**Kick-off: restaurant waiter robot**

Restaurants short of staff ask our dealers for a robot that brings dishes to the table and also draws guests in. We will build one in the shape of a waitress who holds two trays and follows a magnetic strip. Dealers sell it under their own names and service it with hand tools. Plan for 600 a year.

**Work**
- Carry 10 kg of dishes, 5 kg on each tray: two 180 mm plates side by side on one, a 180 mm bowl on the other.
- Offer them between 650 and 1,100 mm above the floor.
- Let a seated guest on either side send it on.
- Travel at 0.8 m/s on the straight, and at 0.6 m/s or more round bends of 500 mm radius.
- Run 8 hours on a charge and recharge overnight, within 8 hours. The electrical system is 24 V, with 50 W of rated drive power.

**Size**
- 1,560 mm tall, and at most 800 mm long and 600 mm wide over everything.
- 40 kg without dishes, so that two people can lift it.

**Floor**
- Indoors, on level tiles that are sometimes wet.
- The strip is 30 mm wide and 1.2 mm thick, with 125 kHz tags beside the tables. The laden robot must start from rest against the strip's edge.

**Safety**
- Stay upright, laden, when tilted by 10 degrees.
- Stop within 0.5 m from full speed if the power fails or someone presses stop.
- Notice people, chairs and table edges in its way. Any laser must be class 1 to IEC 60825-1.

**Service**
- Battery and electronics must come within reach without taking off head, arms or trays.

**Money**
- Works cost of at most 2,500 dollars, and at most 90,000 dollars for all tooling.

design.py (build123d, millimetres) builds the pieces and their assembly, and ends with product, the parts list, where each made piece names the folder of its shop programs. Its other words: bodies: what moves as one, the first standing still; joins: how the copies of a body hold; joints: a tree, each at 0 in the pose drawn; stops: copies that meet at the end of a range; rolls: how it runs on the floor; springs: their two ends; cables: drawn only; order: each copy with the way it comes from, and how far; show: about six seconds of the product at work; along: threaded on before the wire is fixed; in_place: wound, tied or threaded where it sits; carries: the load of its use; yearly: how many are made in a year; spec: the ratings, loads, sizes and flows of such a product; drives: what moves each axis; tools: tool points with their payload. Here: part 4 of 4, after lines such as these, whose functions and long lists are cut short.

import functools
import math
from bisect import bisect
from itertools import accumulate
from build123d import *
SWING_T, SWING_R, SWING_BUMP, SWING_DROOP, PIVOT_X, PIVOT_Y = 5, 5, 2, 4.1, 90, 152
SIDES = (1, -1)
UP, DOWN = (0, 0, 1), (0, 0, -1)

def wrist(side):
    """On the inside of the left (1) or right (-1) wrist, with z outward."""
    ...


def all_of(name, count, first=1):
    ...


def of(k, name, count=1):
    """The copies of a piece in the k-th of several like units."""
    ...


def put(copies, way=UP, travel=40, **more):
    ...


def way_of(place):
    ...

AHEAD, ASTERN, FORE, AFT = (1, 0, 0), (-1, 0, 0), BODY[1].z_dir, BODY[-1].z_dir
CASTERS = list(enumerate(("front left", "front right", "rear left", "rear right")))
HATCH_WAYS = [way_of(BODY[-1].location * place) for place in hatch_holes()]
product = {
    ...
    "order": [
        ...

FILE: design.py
        put("@panel", ASTERN), put(all_of("Panel screw", 2), ASTERN),
        # The chassis is wired, and tried on a bench supply. No lead ties the shell to it but those that are plugged at the hatch.
        put("@shell", UP, 1220), put(of(0, "Lug screw", 2), DOWN, 110),
        put("@Left arm", (0, 1, 0), 200), put("@Right arm", (0, -1, 0), 200), put(all_of("Stub screw", 2), UP, 160),
        # The stubs' screws are drawn tight once the trays have set the hands.
        {"put": ["@tray frame"], "path": [[0, 0, 3], [220, 0, 0]]}, put("Upper tray-1"), put(all_of("Upper tray screw", 4)), *(put(f"Wrist plug-{k + 1}", way_of(wrist(s)), 15) for k, s in enumerate(SIDES)),
        put("@head"), put("Neck screw-1", AHEAD), put("Neck screw-2", ASTERN), put("Eye board-1", AHEAD, 60), put(all_of("Eye board screw", 2), AHEAD), put("Visor-1", AHEAD),
        # The battery slides in from behind until it meets the feet, and the rear skirt closes the robot. For service they come off again, and all else stays.
        put("Battery-1", ASTERN, 220), put("Battery stop-1"), put(all_of("Battery stop screw", 2)), {"put": ["@strap"], "path": [[0, 0, 14], [-160, 0, 0]]}, put(all_of("Strap screw", 4)),
        put(["Terminal fuse-1", "Ring lug-1"], UP, 20), put(all_of("Terminal screw", 2)),
        put("@skirt rear", ASTERN, 340), put(all_of("Seam screw", 2), AFT, 110), put(of(1, "Lug screw", 2), DOWN, 110),
        put("Hatch-1", AFT), *(put(f"Hatch screw-{k + 1}", way) for k, way in enumerate(HATCH_WAYS)),
        {"put": ["Scarf-1"], "in_place": "tied"}, put(all_of("Plate", 2)), put("Bowl-1"),
    ],
    "show": [
        {"light": True, "seconds": 0.5},
        {"move": {"roll": 400}, "seconds": 1.2},
        {"move": {"left swing": SWING_BUMP, "right swing": SWING_BUMP, **{f"{end} swivel": 15 for _, end in CASTERS}}, "seconds": 0.4},
        {"move": {"left swing": 0, "right swing": 0, **{f"{end} swivel": 0 for _, end in CASTERS}}, "seconds": 0.4},
        {"move": {"roll": 800}, "seconds": 1.2},
        {"light": True, "seconds": 1},
        {"move": {"roll": 1300}, "seconds": 1.5},
    ],
    "spec": {"size": [None, None, 1560], "grams": 40000, "volts": 24, "watts": 50, "run_hours": 8},
}
